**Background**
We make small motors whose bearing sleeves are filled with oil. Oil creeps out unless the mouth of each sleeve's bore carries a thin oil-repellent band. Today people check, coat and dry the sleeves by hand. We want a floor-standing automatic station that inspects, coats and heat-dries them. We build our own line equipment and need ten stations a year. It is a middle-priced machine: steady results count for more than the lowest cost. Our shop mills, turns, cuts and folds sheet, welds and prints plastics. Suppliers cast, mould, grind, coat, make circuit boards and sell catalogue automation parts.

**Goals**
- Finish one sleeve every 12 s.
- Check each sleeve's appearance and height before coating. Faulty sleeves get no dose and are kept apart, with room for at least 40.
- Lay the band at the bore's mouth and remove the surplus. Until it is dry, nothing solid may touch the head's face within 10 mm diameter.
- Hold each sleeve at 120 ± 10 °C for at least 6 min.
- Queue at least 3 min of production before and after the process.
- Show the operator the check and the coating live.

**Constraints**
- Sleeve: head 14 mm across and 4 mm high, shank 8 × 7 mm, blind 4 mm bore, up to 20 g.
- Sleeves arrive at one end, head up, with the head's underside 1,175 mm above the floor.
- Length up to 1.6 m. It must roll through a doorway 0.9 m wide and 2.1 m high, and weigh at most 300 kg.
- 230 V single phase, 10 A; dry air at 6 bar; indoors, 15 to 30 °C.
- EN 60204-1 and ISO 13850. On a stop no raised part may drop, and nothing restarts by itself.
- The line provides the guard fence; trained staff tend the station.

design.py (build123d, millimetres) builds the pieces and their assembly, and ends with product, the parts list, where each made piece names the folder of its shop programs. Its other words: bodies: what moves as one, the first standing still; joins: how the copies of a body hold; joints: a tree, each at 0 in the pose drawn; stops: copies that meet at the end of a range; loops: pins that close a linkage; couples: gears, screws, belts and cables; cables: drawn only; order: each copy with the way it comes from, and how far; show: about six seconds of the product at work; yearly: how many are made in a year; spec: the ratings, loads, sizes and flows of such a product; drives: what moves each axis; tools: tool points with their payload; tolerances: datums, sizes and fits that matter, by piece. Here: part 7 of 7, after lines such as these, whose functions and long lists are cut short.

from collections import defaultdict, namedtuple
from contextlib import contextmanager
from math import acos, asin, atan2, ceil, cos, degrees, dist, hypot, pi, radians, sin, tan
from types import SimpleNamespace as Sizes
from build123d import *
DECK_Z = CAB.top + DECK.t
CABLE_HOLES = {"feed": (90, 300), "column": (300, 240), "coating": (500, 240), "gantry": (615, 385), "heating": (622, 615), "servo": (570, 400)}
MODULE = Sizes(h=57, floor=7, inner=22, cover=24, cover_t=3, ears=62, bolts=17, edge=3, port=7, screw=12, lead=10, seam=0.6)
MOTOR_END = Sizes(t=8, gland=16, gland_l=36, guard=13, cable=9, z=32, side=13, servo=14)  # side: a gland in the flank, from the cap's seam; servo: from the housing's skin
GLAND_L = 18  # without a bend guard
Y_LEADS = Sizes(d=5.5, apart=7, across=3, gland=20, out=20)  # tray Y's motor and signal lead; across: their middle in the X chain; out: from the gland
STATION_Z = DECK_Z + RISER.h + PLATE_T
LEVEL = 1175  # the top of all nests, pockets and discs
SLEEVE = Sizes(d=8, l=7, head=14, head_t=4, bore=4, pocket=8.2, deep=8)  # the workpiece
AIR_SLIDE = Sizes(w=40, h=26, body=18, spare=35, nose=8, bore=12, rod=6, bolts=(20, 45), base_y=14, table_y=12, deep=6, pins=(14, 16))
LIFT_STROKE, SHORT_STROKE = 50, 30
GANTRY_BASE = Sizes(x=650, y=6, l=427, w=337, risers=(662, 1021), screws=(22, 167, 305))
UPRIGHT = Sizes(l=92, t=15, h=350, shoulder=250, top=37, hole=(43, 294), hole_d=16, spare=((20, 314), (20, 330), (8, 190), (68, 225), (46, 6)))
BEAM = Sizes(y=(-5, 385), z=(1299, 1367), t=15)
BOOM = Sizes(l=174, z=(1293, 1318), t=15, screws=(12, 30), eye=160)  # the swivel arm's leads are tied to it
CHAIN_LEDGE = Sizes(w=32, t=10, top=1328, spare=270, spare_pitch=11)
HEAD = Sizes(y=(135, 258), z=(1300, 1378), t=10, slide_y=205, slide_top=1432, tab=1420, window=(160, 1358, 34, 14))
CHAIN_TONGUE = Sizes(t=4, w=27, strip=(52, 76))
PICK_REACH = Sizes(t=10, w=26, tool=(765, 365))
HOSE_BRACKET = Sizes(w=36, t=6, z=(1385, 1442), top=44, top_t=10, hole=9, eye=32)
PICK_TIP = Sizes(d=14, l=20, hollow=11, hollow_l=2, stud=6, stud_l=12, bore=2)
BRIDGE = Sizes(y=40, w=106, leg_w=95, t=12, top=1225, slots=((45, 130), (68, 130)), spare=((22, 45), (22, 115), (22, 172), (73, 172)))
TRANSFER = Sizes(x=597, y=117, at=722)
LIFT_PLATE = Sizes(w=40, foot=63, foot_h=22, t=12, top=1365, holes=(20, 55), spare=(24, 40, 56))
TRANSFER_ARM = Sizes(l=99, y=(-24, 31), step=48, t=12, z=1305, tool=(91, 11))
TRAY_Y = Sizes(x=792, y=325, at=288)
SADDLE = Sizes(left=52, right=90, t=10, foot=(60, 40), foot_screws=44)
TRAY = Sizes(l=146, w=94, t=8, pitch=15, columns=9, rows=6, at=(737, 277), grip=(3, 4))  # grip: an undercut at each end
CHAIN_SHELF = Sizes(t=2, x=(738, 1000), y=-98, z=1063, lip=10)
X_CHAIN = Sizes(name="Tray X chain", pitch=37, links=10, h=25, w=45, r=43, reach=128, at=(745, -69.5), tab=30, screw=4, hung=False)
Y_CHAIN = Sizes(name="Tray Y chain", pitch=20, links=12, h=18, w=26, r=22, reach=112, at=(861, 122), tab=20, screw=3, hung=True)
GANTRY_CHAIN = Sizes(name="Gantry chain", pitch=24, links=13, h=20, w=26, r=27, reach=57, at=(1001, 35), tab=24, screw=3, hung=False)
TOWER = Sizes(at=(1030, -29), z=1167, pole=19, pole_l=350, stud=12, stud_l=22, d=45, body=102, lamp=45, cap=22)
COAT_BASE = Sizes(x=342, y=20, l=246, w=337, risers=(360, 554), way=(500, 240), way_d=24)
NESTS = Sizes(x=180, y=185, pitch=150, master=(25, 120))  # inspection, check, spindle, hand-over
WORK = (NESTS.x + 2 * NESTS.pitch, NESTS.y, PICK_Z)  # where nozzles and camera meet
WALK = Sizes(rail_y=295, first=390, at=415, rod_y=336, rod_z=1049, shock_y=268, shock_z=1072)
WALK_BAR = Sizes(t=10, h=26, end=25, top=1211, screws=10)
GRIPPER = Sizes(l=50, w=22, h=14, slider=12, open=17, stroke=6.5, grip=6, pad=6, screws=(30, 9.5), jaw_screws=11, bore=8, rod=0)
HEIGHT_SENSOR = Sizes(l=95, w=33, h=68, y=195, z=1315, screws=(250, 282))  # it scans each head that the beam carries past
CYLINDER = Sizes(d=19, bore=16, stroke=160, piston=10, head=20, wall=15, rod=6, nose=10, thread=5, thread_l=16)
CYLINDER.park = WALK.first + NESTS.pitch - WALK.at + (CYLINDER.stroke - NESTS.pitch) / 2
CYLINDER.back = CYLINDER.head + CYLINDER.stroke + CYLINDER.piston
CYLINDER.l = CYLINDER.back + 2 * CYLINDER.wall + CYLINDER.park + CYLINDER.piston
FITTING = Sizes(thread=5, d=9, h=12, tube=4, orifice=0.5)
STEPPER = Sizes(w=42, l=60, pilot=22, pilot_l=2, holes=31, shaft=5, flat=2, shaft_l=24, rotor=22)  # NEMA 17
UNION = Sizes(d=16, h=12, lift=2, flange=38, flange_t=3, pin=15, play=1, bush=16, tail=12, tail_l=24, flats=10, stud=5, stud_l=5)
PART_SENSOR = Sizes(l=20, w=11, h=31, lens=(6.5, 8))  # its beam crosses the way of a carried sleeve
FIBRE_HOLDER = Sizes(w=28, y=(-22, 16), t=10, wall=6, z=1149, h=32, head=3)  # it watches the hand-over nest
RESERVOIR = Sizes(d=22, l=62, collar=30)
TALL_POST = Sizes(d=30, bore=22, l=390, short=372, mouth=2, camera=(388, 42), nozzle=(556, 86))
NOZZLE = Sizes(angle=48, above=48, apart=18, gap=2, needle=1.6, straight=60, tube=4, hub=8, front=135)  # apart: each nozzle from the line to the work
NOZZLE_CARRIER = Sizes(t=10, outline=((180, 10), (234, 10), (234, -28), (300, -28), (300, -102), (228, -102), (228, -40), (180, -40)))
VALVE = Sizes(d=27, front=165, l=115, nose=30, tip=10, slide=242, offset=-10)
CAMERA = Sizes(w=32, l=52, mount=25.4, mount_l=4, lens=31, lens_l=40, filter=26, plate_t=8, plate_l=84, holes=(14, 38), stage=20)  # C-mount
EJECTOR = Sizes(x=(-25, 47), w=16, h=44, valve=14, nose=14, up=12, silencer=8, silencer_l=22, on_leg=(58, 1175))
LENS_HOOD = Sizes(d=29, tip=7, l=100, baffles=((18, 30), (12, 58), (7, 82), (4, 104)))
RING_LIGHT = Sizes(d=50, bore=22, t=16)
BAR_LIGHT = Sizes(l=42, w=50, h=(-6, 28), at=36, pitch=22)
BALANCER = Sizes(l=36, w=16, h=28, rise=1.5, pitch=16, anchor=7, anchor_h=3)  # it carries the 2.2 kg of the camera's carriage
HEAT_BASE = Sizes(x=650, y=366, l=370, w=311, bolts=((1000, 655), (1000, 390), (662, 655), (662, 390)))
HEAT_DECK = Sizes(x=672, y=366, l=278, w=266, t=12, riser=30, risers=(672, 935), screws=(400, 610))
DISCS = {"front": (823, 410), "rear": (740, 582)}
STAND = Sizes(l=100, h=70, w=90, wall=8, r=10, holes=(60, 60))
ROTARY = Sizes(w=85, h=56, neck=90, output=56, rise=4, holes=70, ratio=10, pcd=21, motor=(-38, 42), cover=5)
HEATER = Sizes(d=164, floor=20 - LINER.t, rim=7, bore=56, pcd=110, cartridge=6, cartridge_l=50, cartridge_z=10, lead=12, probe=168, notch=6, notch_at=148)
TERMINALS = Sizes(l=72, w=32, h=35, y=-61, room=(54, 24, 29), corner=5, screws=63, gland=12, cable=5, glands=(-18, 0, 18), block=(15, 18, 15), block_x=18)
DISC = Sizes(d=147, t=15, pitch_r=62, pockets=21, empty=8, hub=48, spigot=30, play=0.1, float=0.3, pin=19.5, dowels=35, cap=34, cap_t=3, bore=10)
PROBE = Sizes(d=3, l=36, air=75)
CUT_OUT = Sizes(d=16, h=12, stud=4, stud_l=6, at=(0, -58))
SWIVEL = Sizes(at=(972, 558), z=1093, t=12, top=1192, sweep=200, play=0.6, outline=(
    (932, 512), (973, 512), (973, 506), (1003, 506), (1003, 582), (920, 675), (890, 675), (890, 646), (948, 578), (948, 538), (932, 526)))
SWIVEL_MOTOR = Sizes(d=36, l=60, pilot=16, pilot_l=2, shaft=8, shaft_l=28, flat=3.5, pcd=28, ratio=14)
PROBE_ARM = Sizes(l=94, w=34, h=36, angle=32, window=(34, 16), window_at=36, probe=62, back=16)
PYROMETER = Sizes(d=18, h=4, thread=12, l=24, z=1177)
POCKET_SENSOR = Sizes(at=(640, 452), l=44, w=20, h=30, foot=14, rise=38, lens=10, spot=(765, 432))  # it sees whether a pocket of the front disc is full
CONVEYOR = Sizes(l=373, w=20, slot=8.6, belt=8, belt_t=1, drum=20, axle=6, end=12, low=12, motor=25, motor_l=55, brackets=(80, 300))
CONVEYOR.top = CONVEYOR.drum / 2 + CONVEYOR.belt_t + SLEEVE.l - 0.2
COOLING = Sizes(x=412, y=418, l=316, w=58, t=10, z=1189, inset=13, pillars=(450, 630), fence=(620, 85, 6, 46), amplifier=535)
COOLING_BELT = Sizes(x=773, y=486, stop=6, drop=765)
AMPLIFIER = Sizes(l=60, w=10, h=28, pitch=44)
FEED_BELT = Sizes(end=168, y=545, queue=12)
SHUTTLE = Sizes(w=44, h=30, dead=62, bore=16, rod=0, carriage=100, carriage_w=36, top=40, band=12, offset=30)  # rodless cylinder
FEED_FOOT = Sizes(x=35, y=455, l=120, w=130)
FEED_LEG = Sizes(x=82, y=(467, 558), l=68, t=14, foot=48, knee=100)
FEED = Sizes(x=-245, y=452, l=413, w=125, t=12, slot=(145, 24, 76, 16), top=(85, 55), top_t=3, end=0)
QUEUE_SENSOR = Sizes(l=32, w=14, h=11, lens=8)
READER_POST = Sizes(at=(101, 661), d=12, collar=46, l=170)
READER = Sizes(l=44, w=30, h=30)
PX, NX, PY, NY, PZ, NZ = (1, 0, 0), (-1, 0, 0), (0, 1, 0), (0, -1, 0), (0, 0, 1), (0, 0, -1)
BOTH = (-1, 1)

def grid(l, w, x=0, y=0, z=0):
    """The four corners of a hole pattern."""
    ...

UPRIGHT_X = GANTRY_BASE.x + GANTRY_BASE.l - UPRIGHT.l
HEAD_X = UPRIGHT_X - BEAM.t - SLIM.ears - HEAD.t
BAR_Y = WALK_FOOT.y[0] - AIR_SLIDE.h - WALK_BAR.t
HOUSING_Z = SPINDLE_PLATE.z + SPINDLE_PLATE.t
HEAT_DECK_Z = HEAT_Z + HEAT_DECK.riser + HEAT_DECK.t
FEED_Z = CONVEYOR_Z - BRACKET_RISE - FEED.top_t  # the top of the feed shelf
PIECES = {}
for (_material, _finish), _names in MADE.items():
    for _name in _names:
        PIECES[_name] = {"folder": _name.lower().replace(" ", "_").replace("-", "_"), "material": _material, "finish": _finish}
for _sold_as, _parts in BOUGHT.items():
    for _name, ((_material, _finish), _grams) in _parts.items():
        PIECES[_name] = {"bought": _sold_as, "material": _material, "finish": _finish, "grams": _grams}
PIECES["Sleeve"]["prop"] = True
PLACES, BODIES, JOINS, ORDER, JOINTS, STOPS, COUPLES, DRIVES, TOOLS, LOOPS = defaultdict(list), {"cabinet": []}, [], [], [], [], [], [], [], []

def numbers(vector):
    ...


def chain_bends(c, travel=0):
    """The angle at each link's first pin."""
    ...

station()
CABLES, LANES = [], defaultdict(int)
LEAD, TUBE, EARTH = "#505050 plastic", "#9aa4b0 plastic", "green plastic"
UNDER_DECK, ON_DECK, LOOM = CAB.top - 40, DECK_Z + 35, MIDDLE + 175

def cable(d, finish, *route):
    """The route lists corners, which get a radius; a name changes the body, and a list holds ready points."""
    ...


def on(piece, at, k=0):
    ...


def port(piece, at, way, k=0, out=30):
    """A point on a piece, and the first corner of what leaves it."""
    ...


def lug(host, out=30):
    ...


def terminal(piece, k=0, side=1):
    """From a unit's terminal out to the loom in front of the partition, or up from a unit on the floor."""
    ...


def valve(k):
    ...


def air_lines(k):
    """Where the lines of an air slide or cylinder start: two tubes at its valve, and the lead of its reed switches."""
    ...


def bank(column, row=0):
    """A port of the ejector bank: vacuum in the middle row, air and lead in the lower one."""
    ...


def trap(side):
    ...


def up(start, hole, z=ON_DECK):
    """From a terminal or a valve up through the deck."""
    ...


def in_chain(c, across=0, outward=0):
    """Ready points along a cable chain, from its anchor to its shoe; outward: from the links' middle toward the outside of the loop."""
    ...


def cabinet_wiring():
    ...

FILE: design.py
def handling_cables():
    front, edge, low = GANTRY_BASE.y - 7, GANTRY_BASE.x + GANTRY_BASE.l, ON_DECK
    window = GANTRY_BASE.y + sum(GANTRY_BASE.screws[1:]) / 2

    def under_base(start, k, x, hole="gantry"):
        """Through the risers' rear windows, and forward under the base's right end."""
        y = window + 8 * k
        return *up(start, hole, low), (CABLE_HOLES["gantry"][0] + 15 * (hole == "servo"), y, low), (x, y, low)

    def into_module(piece, k, length):
        """Through a gland to a module's servo."""
        return on(piece, (0, 0, length + 32), k), on(piece, (0, 0, -MOTOR_END.servo), k)

    hybrid, end = MOTOR_END.cable, into_module("Side gland", 0, GLAND_L)
    cable(hybrid, LEAD, *up(terminal("Servo drive", 0, -1), "servo", low + 30), (end[0].X, end[0].Y + 45, low + 30), end[0], end[1])

    def through_x_chain(across, turn_x, outward=0):
        """Under the duct into the X chain, and from its shoe to where it turns toward the saddle."""
        x, y, z = GANTRY_BASE.x + 30 + across, X_CHAIN.at[1] + across, CHAIN_SHELF.z + X_CHAIN.h / 2
        beside = TRANSFER.x + 5 + across
        route = (beside, window, low), (beside, 165 + across, low), (beside, 165 + across, z - 8), (x, 165 + across, z - 8), (x, y, z - 8)
        return *route, in_chain(X_CHAIN, across, outward), "tray x", (turn_x, y, z + 2 * X_CHAIN.r + outward)

    # Tray Y's two leads bow past the straight links on the chain's full radius, and turn close to their gland to clear the bridge's leg
    socket, *loom = up(terminal("Servo drive", 1, -1), "servo", low)
    bow = X_CHAIN.r * (1 - cos(asin(X_CHAIN.pitch / 2 / X_CHAIN.r)))
    for side in BOTH:
        aside = side * Y_LEADS.apart / 2
        start = socket - Vector(0, 0, aside), *(Vector(at) + Vector(aside, 0, -aside) for at in loom)
        end = [on("Twin gland", (0, -aside, z)) for z in (GLAND_L + Y_LEADS.out, -MOTOR_END.servo)]
        cable(Y_LEADS.d, LEAD, *start, *through_x_chain(Y_LEADS.across + aside, end[0].X + 2 * aside, bow), *end)

    # The earth stays left of the front upright at full travel, crosses over the motor lid, and goes on through the Y chain
    x, lane_x, lane_z = TRAY_Y.x - 10, Y_CHAIN.at[0], STATION_Z + MODULE.ears + SADDLE.t + Y_CHAIN.h / 2
    stud = lug("Saddle-1", 20)
    over = lug("Saddle-1", MODULE.h + 2)[1]
    cable(3, EARTH, *up(terminal("Terminal strip", side=-1), "gantry", low), *through_x_chain(-6, x), (x, over.Y, over.Z), over, stud[0])
    cable(3, EARTH, "tray x", *stud, (lane_x, stud[1].Y + 25, stud[1].Z), (lane_x, stud[1].Y + 45, lane_z),
          in_chain(Y_CHAIN), "tray y", on("Tray Y chain shoe", (-Y_CHAIN.tab - 6, 0, 0)), *lug("Tray table-1", 8)[::-1])

    end, behind = into_module("Motor gland", 0, MOTOR_END.gland_l), BRIDGE.y + BRIDGE.w + 10
    cable(hybrid, LEAD, *under_base(terminal("Servo drive", 2, -1), 0, edge + 8, "servo"), (edge + 8, behind, low), (edge + 8, behind, BRIDGE.top - 60),
          end[0] - Vector(0, 0, 65), *end)
    end, z = into_module("Motor gland", 1, MOTOR_END.gland_l), BEAM.z[0] - 25
    cable(hybrid, LEAD, *under_base(terminal("Servo drive", 3, -1), 1.3, edge - 8, "servo"), (edge - 8, front, low), (edge - 8, front, z), (end[0].X, front, z),
          (end[0].X, end[0].Y, z), *end)
    stud = port("Tower pole", (0, 0, -TOWER.stud_l), NZ, out=20)
    cable(4, LEAD, *under_base(terminal("Controller"), 2.4, edge - 15), (edge - 15, stud[1].Y, low), (edge - 15, stud[1].Y, stud[1].Z), *stud[::-1])

    # Air to the gantry's head: through the front upright and the chain, and along the tongue
    hole = on("Upright", (UPRIGHT.hole[0], 0, UPRIGHT.hole[1]))
    for k, ((finish, start), (dx, dz, _)) in enumerate(zip(((TUBE, bank(-1)), *air_lines(0)), grid(4.4, 4.4))):
        across = 5 * k - 7.5
        x, y, z = edge - 16 + across, front, hole.Z + dz
        tongue_x, tongue_z = HEAD_X + sum(CHAIN_TONGUE.strip) / 2 + across, HEAD.z[1] + CHAIN_TONGUE.t + GANTRY_CHAIN.h / 2
        lane_x, turn_y, along = GANTRY_CHAIN.at[0] - across, GANTRY_CHAIN.at[1] + GANTRY_CHAIN.reach - 14 - across, HEAD.y[0] + CHAIN_TONGUE.w / 2 - across
        head = (lane_x, turn_y, tongue_z), (tongue_x, turn_y, tongue_z), (tongue_x, along, tongue_z), (HEAD_X + 20, along, tongue_z), (HEAD_X, along + 20, HEAD.slide_top + 25)
        if k:
            end = port("Lift body", (0, 8 * k - 16, AIR_SLIDE.body / 2), NX, 1, 25)[::-1]
        else:
            eye = on("Hose bracket", (-HOSE_BRACKET.eye, 0, HOSE_BRACKET.z[1] - HOSE_BRACKET.z[0]))
            end = "pick lift", eye + Vector(0, 0, 35), eye - Vector(0, 0, 50), *port("Short stem", (0, 0, PICK_REACH.t + 10), PZ, out=45)[::-1]
        behind, above = GANTRY_CHAIN.at[1] - 7, CHAIN_LEDGE.top + GANTRY_CHAIN.h / 2
        cable(4, finish, *under_base(start, -1 - k, x), (x, y - 8, low), (x, y - 8, z), (hole.X + dx, y - 8, z), (hole.X + dx, behind, z),
              (hole.X + dx - 4, behind, above), (lane_x, behind, above), in_chain(GANTRY_CHAIN, across), "gantry", *head, *end)

    # Air to the transfer arm, in free loops from the bridge's front corner
    behind = BRIDGE.y + BRIDGE.leg_w - EJECTOR.on_leg[0] + EJECTOR.x[0]
    y, top = BRIDGE.y + 20, LIFT_PLATE.top + 45
    for k, (finish, start) in enumerate(air_lines(1)):
        x, beside = TRANSFER.x + 13 + 5 * k, TRANSFER.x - 2 - 5 * k
        cable(4, finish, *up(start, "gantry", low + 10), (beside, window, low + 10), (beside, y + 60, low + 10), (x, y, low + 10), (x, y, top),
              "transfer", *port("Lift body", (0, 8 * k - 8, AIR_SLIDE.body / 2), NX, 0, 35)[::-1])
    x = TRANSFER.x + 28
    cable(4, TUBE, *port("Ejector", (EJECTOR.x[0], 10, EJECTOR.w / 2), NX, out=behind - 25), (x, y, BRIDGE.top), (x, y, top),
          "transfer lift", *port("Buffer stem", (0, 0, TRANSFER_ARM.t + 10), PZ, out=70)[::-1])
    for k, (finish, start) in enumerate(air_lines(9)[1:]):  # beside the grippers' valve, on the supply that is kept
        x, z = GANTRY_BASE.x - 5, low + 16 + 5 * k
        cable(4, finish, *up(start, "gantry", z), (x, window, z), (x, BRIDGE.y + BRIDGE.leg_w, z),
              *port("Ejector", (EJECTOR.x[0], 10 * k - 12, EJECTOR.w / 2), NX, out=behind + 5 * k)[::-1])


def coating_cables():
    (way_x, way_y), front, back = COAT_BASE.way, COAT_BASE.y - 8, WORK[0] - NOZZLE.above - NOZZLE_CARRIER.t - 8
    for k, ((finish, start), along) in enumerate(zip((*air_lines(3), (TUBE, valve(8))), (-CYLINDER.back - 5, -15, -45, 8 - CYLINDER.l))):
        end, y, z = port("Cylinder barrel", (0, -CYLINDER.d / 2, along), NY, out=16), HEAT_DECK.y - 9, STATION_Z + 4 * k
        cable(4, finish, *up(start, "gantry", z), (CABLE_HOLES["gantry"][0], y, z), (end[1].X, y, z), (end[1].X, y, end[1].Z), *end[::-1])
    for k, (finish, start) in enumerate(air_lines(4)):  # with a loop for the beam's step
        end = port("Short slide body", (20 + 15 * k, AIR_SLIDE.w / 2, AIR_SLIDE.body - 3), PY, out=22 - 4 * k)
        cable(4, finish, *up(start, "coating", STATION_Z + 20), (way_x - 75, way_y - 10 + 5 * k, STATION_Z + 25), "walking beam", (end[1].X, end[1].Y, STATION_Z + 65), *end[::-1])
    motor = port("Stepper case", (STEPPER.w / 2 - 6, -STEPPER.w / 2, 20 - STEPPER.l), NY, out=8)
    cable(4, LEAD, *up(terminal("Stepper drive", 0, -1), "coating", STATION_Z + 30), (way_x + 10, way_y - 15, HOUSING_Z + 20), (way_x + 10, NESTS.y - 20, motor[0].Z), *motor[::-1])

    # The coating fluid, and the air that drives and doses it
    cap, tip = port("Reservoir", (0, 0, 3), PZ, out=18), port("Reservoir", (0, 0, -RESERVOIR.l - 10), NZ, out=16)
    cable(4, TUBE, *up(terminal("Dispense controller"), "coating", STATION_Z + 12), (back, way_y - 20, STATION_Z + 12), (back, way_y - 20, cap[1].Z), *cap[::-1])
    for k, start in enumerate(((*tip, (back - 6, tip[1].Y - 40, tip[1].Z)), (*up(terminal("Dispense controller"), "coating", STATION_Z + 7), (back + 8, way_y - 12, STATION_Z + 7)))):
        x = back - 6 + 7 * k
        cable(4, TUBE, *start, (x, 100, STATION_Z + 7), (x, 100, LEVEL + 60), (x, -15, LEVEL + 110), (x, -25, 1455), "dosing", *port("Needle valve", (0, 8 * k - 4, -VALVE.l), NZ, out=45)[::-1])

    # Air for the three grippers, along the top of the beam and down behind it in a loop
    for k in range(3):
        start = port("Gripper body", (-GRIPPER.l / 2, -GRIPPER.w / 2, -GRIPPER.screws[1]), NX, k, 14)
        x, y, z = NESTS.x + NESTS.pitch - 35, BAR_Y + 2 * k + 3, WALK_BAR.top + 4 + 3.5 * (k == 1)
        behind = BAR_Y + WALK_BAR.t + 3 + 4.5 * k
        cable(4, TUBE, "beam lift", *start, (start[1].X, start[1].Y, z), (start[1].X, y, z), (x + 6 * k, y, z), (x + 6 * k, behind + 6, z),
              "cabinet", (x - 50, behind, LEVEL - 70), *up(valve(10), "column", STATION_Z)[::-1])

    # Vacuum for the spindle and the lance
    def ejector_port(z):
        return port("Ejector", (EJECTOR.x[0], z, EJECTOR.w / 2), NX, 1, 28)

    for k, (finish, start) in enumerate(air_lines(5)[1:]):
        x, end = COAT_BASE.x - 12 - 5 * k, ejector_port(7 * k - 16)
        cable(4, finish, *up(start, "column"), (x - 25, 150, ON_DECK), (x, 130, ON_DECK), (x, end[1].Y, STATION_Z), (x, end[1].Y, LEVEL - 30), *end[::-1])
    start, tail = ejector_port(8), port("Union body", (0, 0, -UNION.tail_l), NZ, out=35)
    x, y = COAT_BASE.x - 6, COAT_BASE.y + sum(GANTRY_BASE.screws[:2]) / 2
    cable(4, TUBE, *start, (x, y, LEVEL - 10), (x, y, tail[1].Z), (tail[1].X, y, tail[1].Z), *tail[::-1])

    def behind_nozzles(start, x, y):
        """Forward under the base, and up in front of it."""
        return *up(start, "coating"), (x, front - y, ON_DECK), (x, front - y, LEVEL)

    lance = port("Air fitting", (0, 0, FITTING.h), PZ, out=30)
    cable(4, TUBE, *behind_nozzles(trap(1), back - 18, 15), (back - 14, -3, lance[1].Z), "suction", *lance[::-1])
    for k, slide in enumerate((1, 2)):  # tied to the hose rod
        for n, (finish, start) in enumerate(air_lines(6 + k)):
            x, y, end = back - 10 + 5 * k, 15 + 5 * n, port("Short slide body", (0, 6 * n - 15, AIR_SLIDE.body / 2), NX, slide, 16)
            cable(4, finish, *behind_nozzles(start, x, y), (x, front - y, end[1].Z - 15), (x + 6, end[1].Y - 6, end[1].Z + 6), *end[::-1])

    # Cameras, lamps and sensors
    x, y = TALL_POST.camera
    for k, (unit, end) in enumerate((("Computer", port("Camera", (0, -CAMERA.w / 2, CAMERA.l - 10), NY, out=30)), ("Light controller", port("Lens hood", (0, -LENS_HOOD.d / 2 + 1, -8), NY, out=30)))):
        lane_y = y - 3 + 6 * k
        cable(5 - k, LEAD, *up(terminal(unit, side=-1), "coating"), (x + 40, lane_y + 20, ON_DECK), (x, lane_y, ON_DECK), (x, lane_y, STATION_Z + TALL_POST.l + 40 - 15 * k), *end[::-1])
    camera_loop = (0, NESTS.y + 115, 1000), (-10, NESTS.y + 65, 1105)  # the loops give the camera's carriage its travel
    for d, unit, end, loop in ((5, "Computer", port("Camera", (0, CAMERA.w / 2, CAMERA.l - 10), PY, 1), camera_loop),
                               (4, "Light controller", port("Ring light", (0, RING_LIGHT.d / 2, -RING_LIGHT.t / 2), PY, out=25), camera_loop)):
        cable(d, LEAD, *up(terminal(unit, side=-1), "feed", 1005), *loop, "camera height", (end[1].X, end[1].Y, LEVEL), *end[::-1])
    end, x = port("Bar light", (4 - BAR_LIGHT.l / 2, BAR_LIGHT.h[1] - 4, -BAR_LIGHT.w - 20), NZ, out=12), CABLE_HOLES["column"][0]
    cable(4, LEAD, *up(terminal("Light controller", side=-1), "column", 1005), (x - 20, end[1].Y - 6, 1005), (x - 20, end[1].Y - 6, 1245), "camera height", *end[::-1])
    end = port("Height sensor", (-HEIGHT_SENSOR.w / 2, HEIGHT_SENSOR.l, 12), PY, out=22)
    cable(4, LEAD, *up(terminal("Analogue module", side=-1), "column"), (end[1].X, end[1].Y, STATION_Z), *end[::-1])
    anchor = on("Wire anchor", (0, 0, BALANCER.anchor_h))
    cable(1, "steel", (anchor.X, anchor.Y, on("Balancer", (-BALANCER.h / 2, 0, 0)).Z), "camera height", anchor)
    cable(4, LEAD, *up(terminal("Controller"), "column", STATION_Z + 20), *port("Part sensor", (0, -PART_SENSOR.h / 2, 6), NY, out=70)[::-1])


def heating_cables():
    rear, left, z = HEAT_DECK.y + HEAT_DECK.w + 3, HEAT_BASE.x + 8, HEAT_DECK_Z + 8
    for k, (x, y) in enumerate((DISCS["rear"], DISCS["front"])):
        row = rear if k == 0 else y + STAND.w / 2 + 14

        def to(start, n):
            return *up(start, "heating", z + 7 * n), (left, rear - 25 * k, z + 7 * n), *[(left, row, z + 7 * n)] * k

        under = ROTARY.h - ROTARY.cover - STEPPER.w
        motor = port("Rotary motor", (ROTARY.neck + STEPPER.w / 2 - 8, ROTARY.motor[1] - 10, under), NZ, k, HEAT_DECK_Z + STAND.h + under - z)
        cable(5, LEAD, *to(terminal("Stepper drive", k + 1, -1), 0), (motor[1].X, row, z), *motor[::-1])
        home = port("Rotary case", (-ROTARY.w / 2, 25, ROTARY.h / 2), NX, k, 16)
        cable(3, LEAD, *to(terminal("Input module", side=-1), 4), (home[1].X, row, z + 28), (home[1].X, home[1].Y, z + 28), *home[::-1])
        earth = lug(f"Heater ring-{k + 1}", 22)
        cable(3, EARTH, *to(terminal("Terminal strip", side=-1), 3), (earth[1].X - 30, row, z + 21), *earth[::-1])
        glands = [[on("Terminal gland", (0, 0, out), 3 * k + n) for out in (GLAND_L + 22 + 14 * (n == 1), -TERMINALS.h / 3)] for n in range(3)]
        cable(TERMINALS.cable, LEAD, *to(terminal("Heater relay", k, -1), 1), (left, glands[1][0].Y + 8, z + 7), (x - 40, glands[1][0].Y + 8, z + 7), (x, glands[1][0].Y, z + 7), glands[1][1])
        tab, way = port("Thermal cut-out", (0, 0, CUT_OUT.h), PZ, k, 10), on("Terminal block", (-TERMINALS.block[0] / 2, 0, -TERMINALS.block[2] / 2), k)
        for end in (glands[1][1], way):
            cable(2, LEAD, *tab, end)
        cable(2, "blue plastic", glands[1][1], on("Terminal block", (-TERMINALS.block[0] / 2, -TERMINALS.block[1] / 4, -TERMINALS.block[2] / 2), k))  # the neutral
        for n in range(2):  # armoured, over the board's edge
            start, (under, inside) = port("Cartridge heater", (HEATER.lead, 0, HEATER.lead), PX, 2 * k + n, -TERMINALS.y - HEATER.lead - 2), glands[2 * n]
            cable(TERMINALS.cable, LEAD, *start, (start[1].X, start[1].Y, under.Z), under, inside, way)
        probe_at = port("Ring thermocouple", (-PROBE.d / 2, 0, 8), NX, k, 14 + 14 * k)
        cable(2, LEAD, *to(terminal("Temperature controller", k, -1), 2), (probe_at[1].X, probe_at[1].Y, z + 14), *probe_at[::-1])
    motor = port("Swivel motor", (0, 0, -SWIVEL_MOTOR.l), NZ, out=SWIVEL.z - SWIVEL_MOTOR.l - z + 5)
    cable(4, LEAD, *up(terminal("Stepper drive", 3, -1), "heating", z - 5), (left, rear + 4, z - 5), (motor[1].X, rear + 4, z - 5), *motor[::-1])

    # The swivel arm's leads rise over its axis, and follow the boom to the rear upright
    window = port("Pyrometer", (0, 0, -PYROMETER.l), NZ, out=14)
    for k, (d, start) in enumerate(((4, (*window, window[1] + Vector(0, 0, 45))), (2, port("Air thermocouple", (0, -PROBE.d / 2, 8), NY, out=14)))):
        x, y, high = UPRIGHT_X + BOOM.t + 4 + 4 * k, GANTRY_BASE.y + GANTRY_BASE.w + 8, BOOM.z[0] + 5
        cable(d, LEAD, "swivel", *start, (*SWIVEL.at, SWIVEL.top + 55), "cabinet", (x, y + BOOM.eye, high), (x, y + 4 * k, high), (x, y + 4 * k, z),
              (CABLE_HOLES["gantry"][0] + 20, y + 4 * k, z), *up(terminal("Analogue module", side=-1), "gantry", z)[::-1])


def shelf_cables():
    end = port("Pocket sensor", (-POCKET_SENSOR.foot / 2, 0, 8), NX, out=18)
    cable(4, LEAD, *up(terminal("Input module", side=-1), "gantry", STATION_Z + 30), (end[1].X, COOLING.y - 14, LEVEL - 40), (end[1].X, COOLING.y - 14, end[1].Z), *end[::-1])
    end = port("Fibre amplifier", (0, AMPLIFIER.w / 2, 10), PY, out=36)
    cable(4, LEAD, *up(terminal("Controller"), "heating", DECK_Z + 12), (end[1].X, end[1].Y, DECK_Z + 12), *end[::-1])
    start, end = port("Fibre amplifier", (AMPLIFIER.l / 2, 0, 20), PX, out=10), port("Fibre head", (0, 0, FIBRE_HOLDER.wall), PZ, out=10)
    x = COAT_BASE.x + COAT_BASE.l + 4
    cable(2, "black plastic", *start, (start[1].X, COOLING.y - 8, start[1].Z), (start[1].X, COOLING.y - 8, DECK_Z + 60), (x, COOLING.y - 60, DECK_Z + 6),
          (x, end[1].Y - 30, DECK_Z + 6), (x, end[1].Y - 30, STATION_Z), (end[1].X, end[1].Y - 6, end[1].Z - 40), *end[::-1])
    cooling, feed = (port("Conveyor frame", (CONVEYOR.l - CONVEYOR.end - 1, CONVEYOR.w / 2 + CONVEYOR.motor_l, 0), PY, k, 18) for k in range(2))
    cable(4, LEAD, *up(terminal("Controller"), "column"), (CABLE_HOLES["column"][0] + 20, cooling[1].Y, ON_DECK), (cooling[1].X, cooling[1].Y, ON_DECK), *cooling[::-1])

    def past_feed_stand(start, k):
        """Back from the feed hole, left of the shelf's legs."""
        return *up(start, "feed"), (FEED_LEG.x - 8 - 6 * k, FEED_FOOT.y - 30, ON_DECK)

    cable(4, LEAD, *past_feed_stand(terminal("Controller"), 0), (FEED_LEG.x - 8, feed[1].Y, ON_DECK), (feed[1].X - 15, feed[1].Y, ON_DECK), *feed[::-1])
    end, (x, y) = port("Code reader", (-8, READER.w / 2, 8), PY, out=14), READER_POST.at
    cable(4, LEAD, *past_feed_stand(terminal("Computer", side=-1), 1), (FEED_LEG.x - 14, y + 14, ON_DECK), (x - 8, y + 14, ON_DECK),
          (x - 8, y + 14, end[1].Z - 45), (x - 8, end[1].Y, end[1].Z - 20), *end[::-1])
    end, under = port("Queue sensor", (QUEUE_SENSOR.l / 2, 0, QUEUE_SENSOR.h / 2), PX, out=36), FEED_Z - FEED.t - 5
    cable(4, LEAD, *past_feed_stand(terminal("Input module", side=-1), 2), (FEED_LEG.x - 20, end[1].Y, ON_DECK), (FEED_LEG.x - 20, end[1].Y, under), (end[1].X, end[1].Y, under), *end[::-1])
    stroke = FEED_BELT.y - NESTS.y
    for (finish, start), y in zip(air_lines(2), (6 - SHUTTLE.dead, stroke + SHUTTLE.dead - 6, 0)):
        end = port("Shuttle body", (SHUTTLE.w / 2, y, SHUTTLE.h / 2), PX, out=25)
        cable(4, finish, *up(start, "column", DECK_Z + 22), (end[1].X, CABLE_HOLES["column"][1], end[1].Z), *end[::-1])


for _lay_out in (cabinet_wiring, handling_cables, coating_cables, heating_cables, shelf_cables):
    _lay_out()

def show(scenes):
    steps, now = [], defaultdict(float)
    for seconds, goal in scenes:
        rolling = [c for c in (X_CHAIN, Y_CHAIN, GANTRY_CHAIN) if c.axis in goal]
        count = max([ceil(2 * abs(goal[c.axis] - now[c.axis]) / c.pitch) for c in rolling] + [1])
        for k in range(1, count + 1):
            move = {name: round(now[name] + (value - now[name]) * k / count, 3) for name, value in goal.items()}
            for c in rolling:
                bends = zip(c.bends, chain_bends(c, -move[c.axis]))
                move.update({f"{c.name.lower()} {n + 1}": round(bend - drawn, 3) for n, (drawn, bend) in enumerate(bends)})
            steps.append({"move": move, "seconds": round(seconds / count, 3), "steady": count > 1})
        now.update(goal)
    return steps


INDEX, SPAN = 360 / DISC.pockets, (WALK.first - WALK.at, WALK.first + NESTS.pitch - WALK.at)
TRANSFER_TIP, PICK_TIP_AT = (on("Pick tip", (0, 0, 0), k) for k in range(2))


def crossing(which, side):
    """Where the pick tip's line crosses a disc's pockets: the angle on the disc, and the gantry's travel to it."""
    x, y = DISCS[which]
    angle = side * degrees(acos((PICK_TIP_AT.X - x) / DISC.pitch_r))
    return angle, round(PICK_TIP_AT.Y - y - DISC.pitch_r * sin(radians(angle)), 2)


(FRONT_ANGLE, TO_FRONT), (REAR_ANGLE, TO_REAR) = crossing("front", 1), crossing("rear", -1)
EMPTY_POCKET, FULL_POCKET = round(FRONT_ANGLE - DISC.empty * INDEX, 2), round(REAR_ANGLE % INDEX, 2)
COLUMN_X, ROW_Y = TRAY.at[0] + TRAY.pitch, TRAY.at[1] + TRAY.pitch / 2  # one of the tray's pockets
TO_TRAY = {"tray x": round(COLUMN_X - PICK_TIP_AT.X, 2), "tray y": 0, "gantry": round(PICK_TIP_AT.Y - ROW_Y, 2)}
SWIVEL_TO = {which: round(degrees(atan2(y - SWIVEL.at[1], x - SWIVEL.at[0])) % 360 - PROBE_ARM.angle) for which, (x, y) in DISCS.items()}
SHUT, OPEN = ({f"{hand} jaw {k + 1}": travel for hand in ("left", "right") for k in range(3)} for travel in (GRIPPER.grip, 0))
BELT_STEP = round(degrees((SLEEVE.head + 0.5) / (CONVEYOR.drum / 2 + CONVEYOR.belt_t)))  # the drum's turn for one sleeve
CYCLE = [
    (0.7, {"shuttle": FEED_BELT.y - NESTS.y, "swivel": SWIVEL_TO["rear"]}),
    (0.2, {"feed belt": BELT_STEP, "beam park": CYLINDER.park}),
    (0.7, {"shuttle": 0, "walking beam": SPAN[0], "transfer": round(NESTS.x + 3 * NESTS.pitch - TRANSFER_TIP.X, 2)}),
    (0.3, {"beam lift": SHORT_STROKE, "transfer lift": LIFT_STROKE}),
    (0.1, SHUT),
    (0.3, {"beam lift": 0, "transfer lift": 0}),
    (0.7, {"walking beam": SPAN[1], "transfer": round(COLUMN_X - TRANSFER_TIP.X, 2), "tray y": ROW_Y - NESTS.y, "front disc": EMPTY_POCKET, "rear disc": FULL_POCKET}),
    (0.3, {"beam lift": SHORT_STROKE, "transfer lift": LIFT_STROKE}),
    (0.1, OPEN),
    (0.3, {"beam lift": 0, "transfer lift": 0}),
    (0.6, {"walking beam": 0, "transfer": 0, **TO_TRAY}),
    (0.3, {"beam park": 0, "dosing": SHORT_STROKE, "suction": SHORT_STROKE, "pick lift": LIFT_STROKE}),
    (0.3, {"spindle": 360, "pick lift": 0}),
    (0.4, {"spindle": 1080, "gantry": TO_FRONT, "tray x": 0}),
    (0.3, {"dosing": 0, "pick lift": LIFT_STROKE}),
    (0.3, {"suction": 0, "pick lift": 0}),
    (0.3, {"gantry": TO_REAR, "front disc": EMPTY_POCKET + INDEX, "swivel": SWIVEL_TO["front"]}),
    (0.3, {"pick lift": LIFT_STROKE - 1}),  # a dry sleeve goes from the rear disc to the cooling belt
    (0.3, {"pick lift": 0}),
    (0.2, {"gantry": round(PICK_TIP_AT.Y - COOLING_BELT.y, 2), "rear disc": FULL_POCKET + INDEX}),
    (0.3, {"pick lift": LIFT_STROKE}),
    (0.3, {"pick lift": 0}),
    (1.1, {"gantry": 0, "cooling belt": 3 * BELT_STEP, "swivel": 0}),
]
VACUUM_WAYS = [  # through the two pick tools and the spindle
    *((on("Pick tip", (0, 0, PICK_TIP.hollow_l + 1 - PICK_TIP.l), k), on(stem, (0, 0, arm.t + 9))) for k, (stem, arm) in enumerate((("Buffer stem", TRANSFER_ARM), ("Short stem", PICK_REACH)))),
    ((*WORK[:2], LEVEL - SLEEVE.deep - 1), on("Union body", (0, 0, 1 - UNION.tail_l))),
]

product = {
    "name": "Sleeve inspection, coating and heating station",
    "yearly": 10,
    "pieces": PIECES,
    "bodies": BODIES,
    "joins": JOINS,
    "joints": JOINTS,
    "stops": STOPS,
    "loops": LOOPS,
    "couples": COUPLES,
    "drives": DRIVES,
    "tools": TOOLS,
    "cables": CABLES,
    "order": ORDER,
    "show": show(CYCLE),
    "tolerances": {"together": [["Deck", "Riser"], ["Gantry base", "Riser"], ["Coating base", "Riser"], ["Gantry base", "Upright"]]},
    "spec": {
        "size": [1379, None, 1848],
        "grams": 235000,
        "volts": 230,
        "watts": 1200,
        "hot": {f"Cartridge heater-{k + 1}": 128 for k in range(len(PLACES["Cartridge heater"]))},
        "flows": [
            {"of": "air", "bar": 0.6, "in": numbers(mouth), "out": numbers(end), "open": {}, "bore": 1.5} for mouth, end in VACUUM_WAYS],
        "mates": [["Monitor plate-1", "VESA 100"], ["Spindle plate-1", "NEMA 17"]],
    },
}
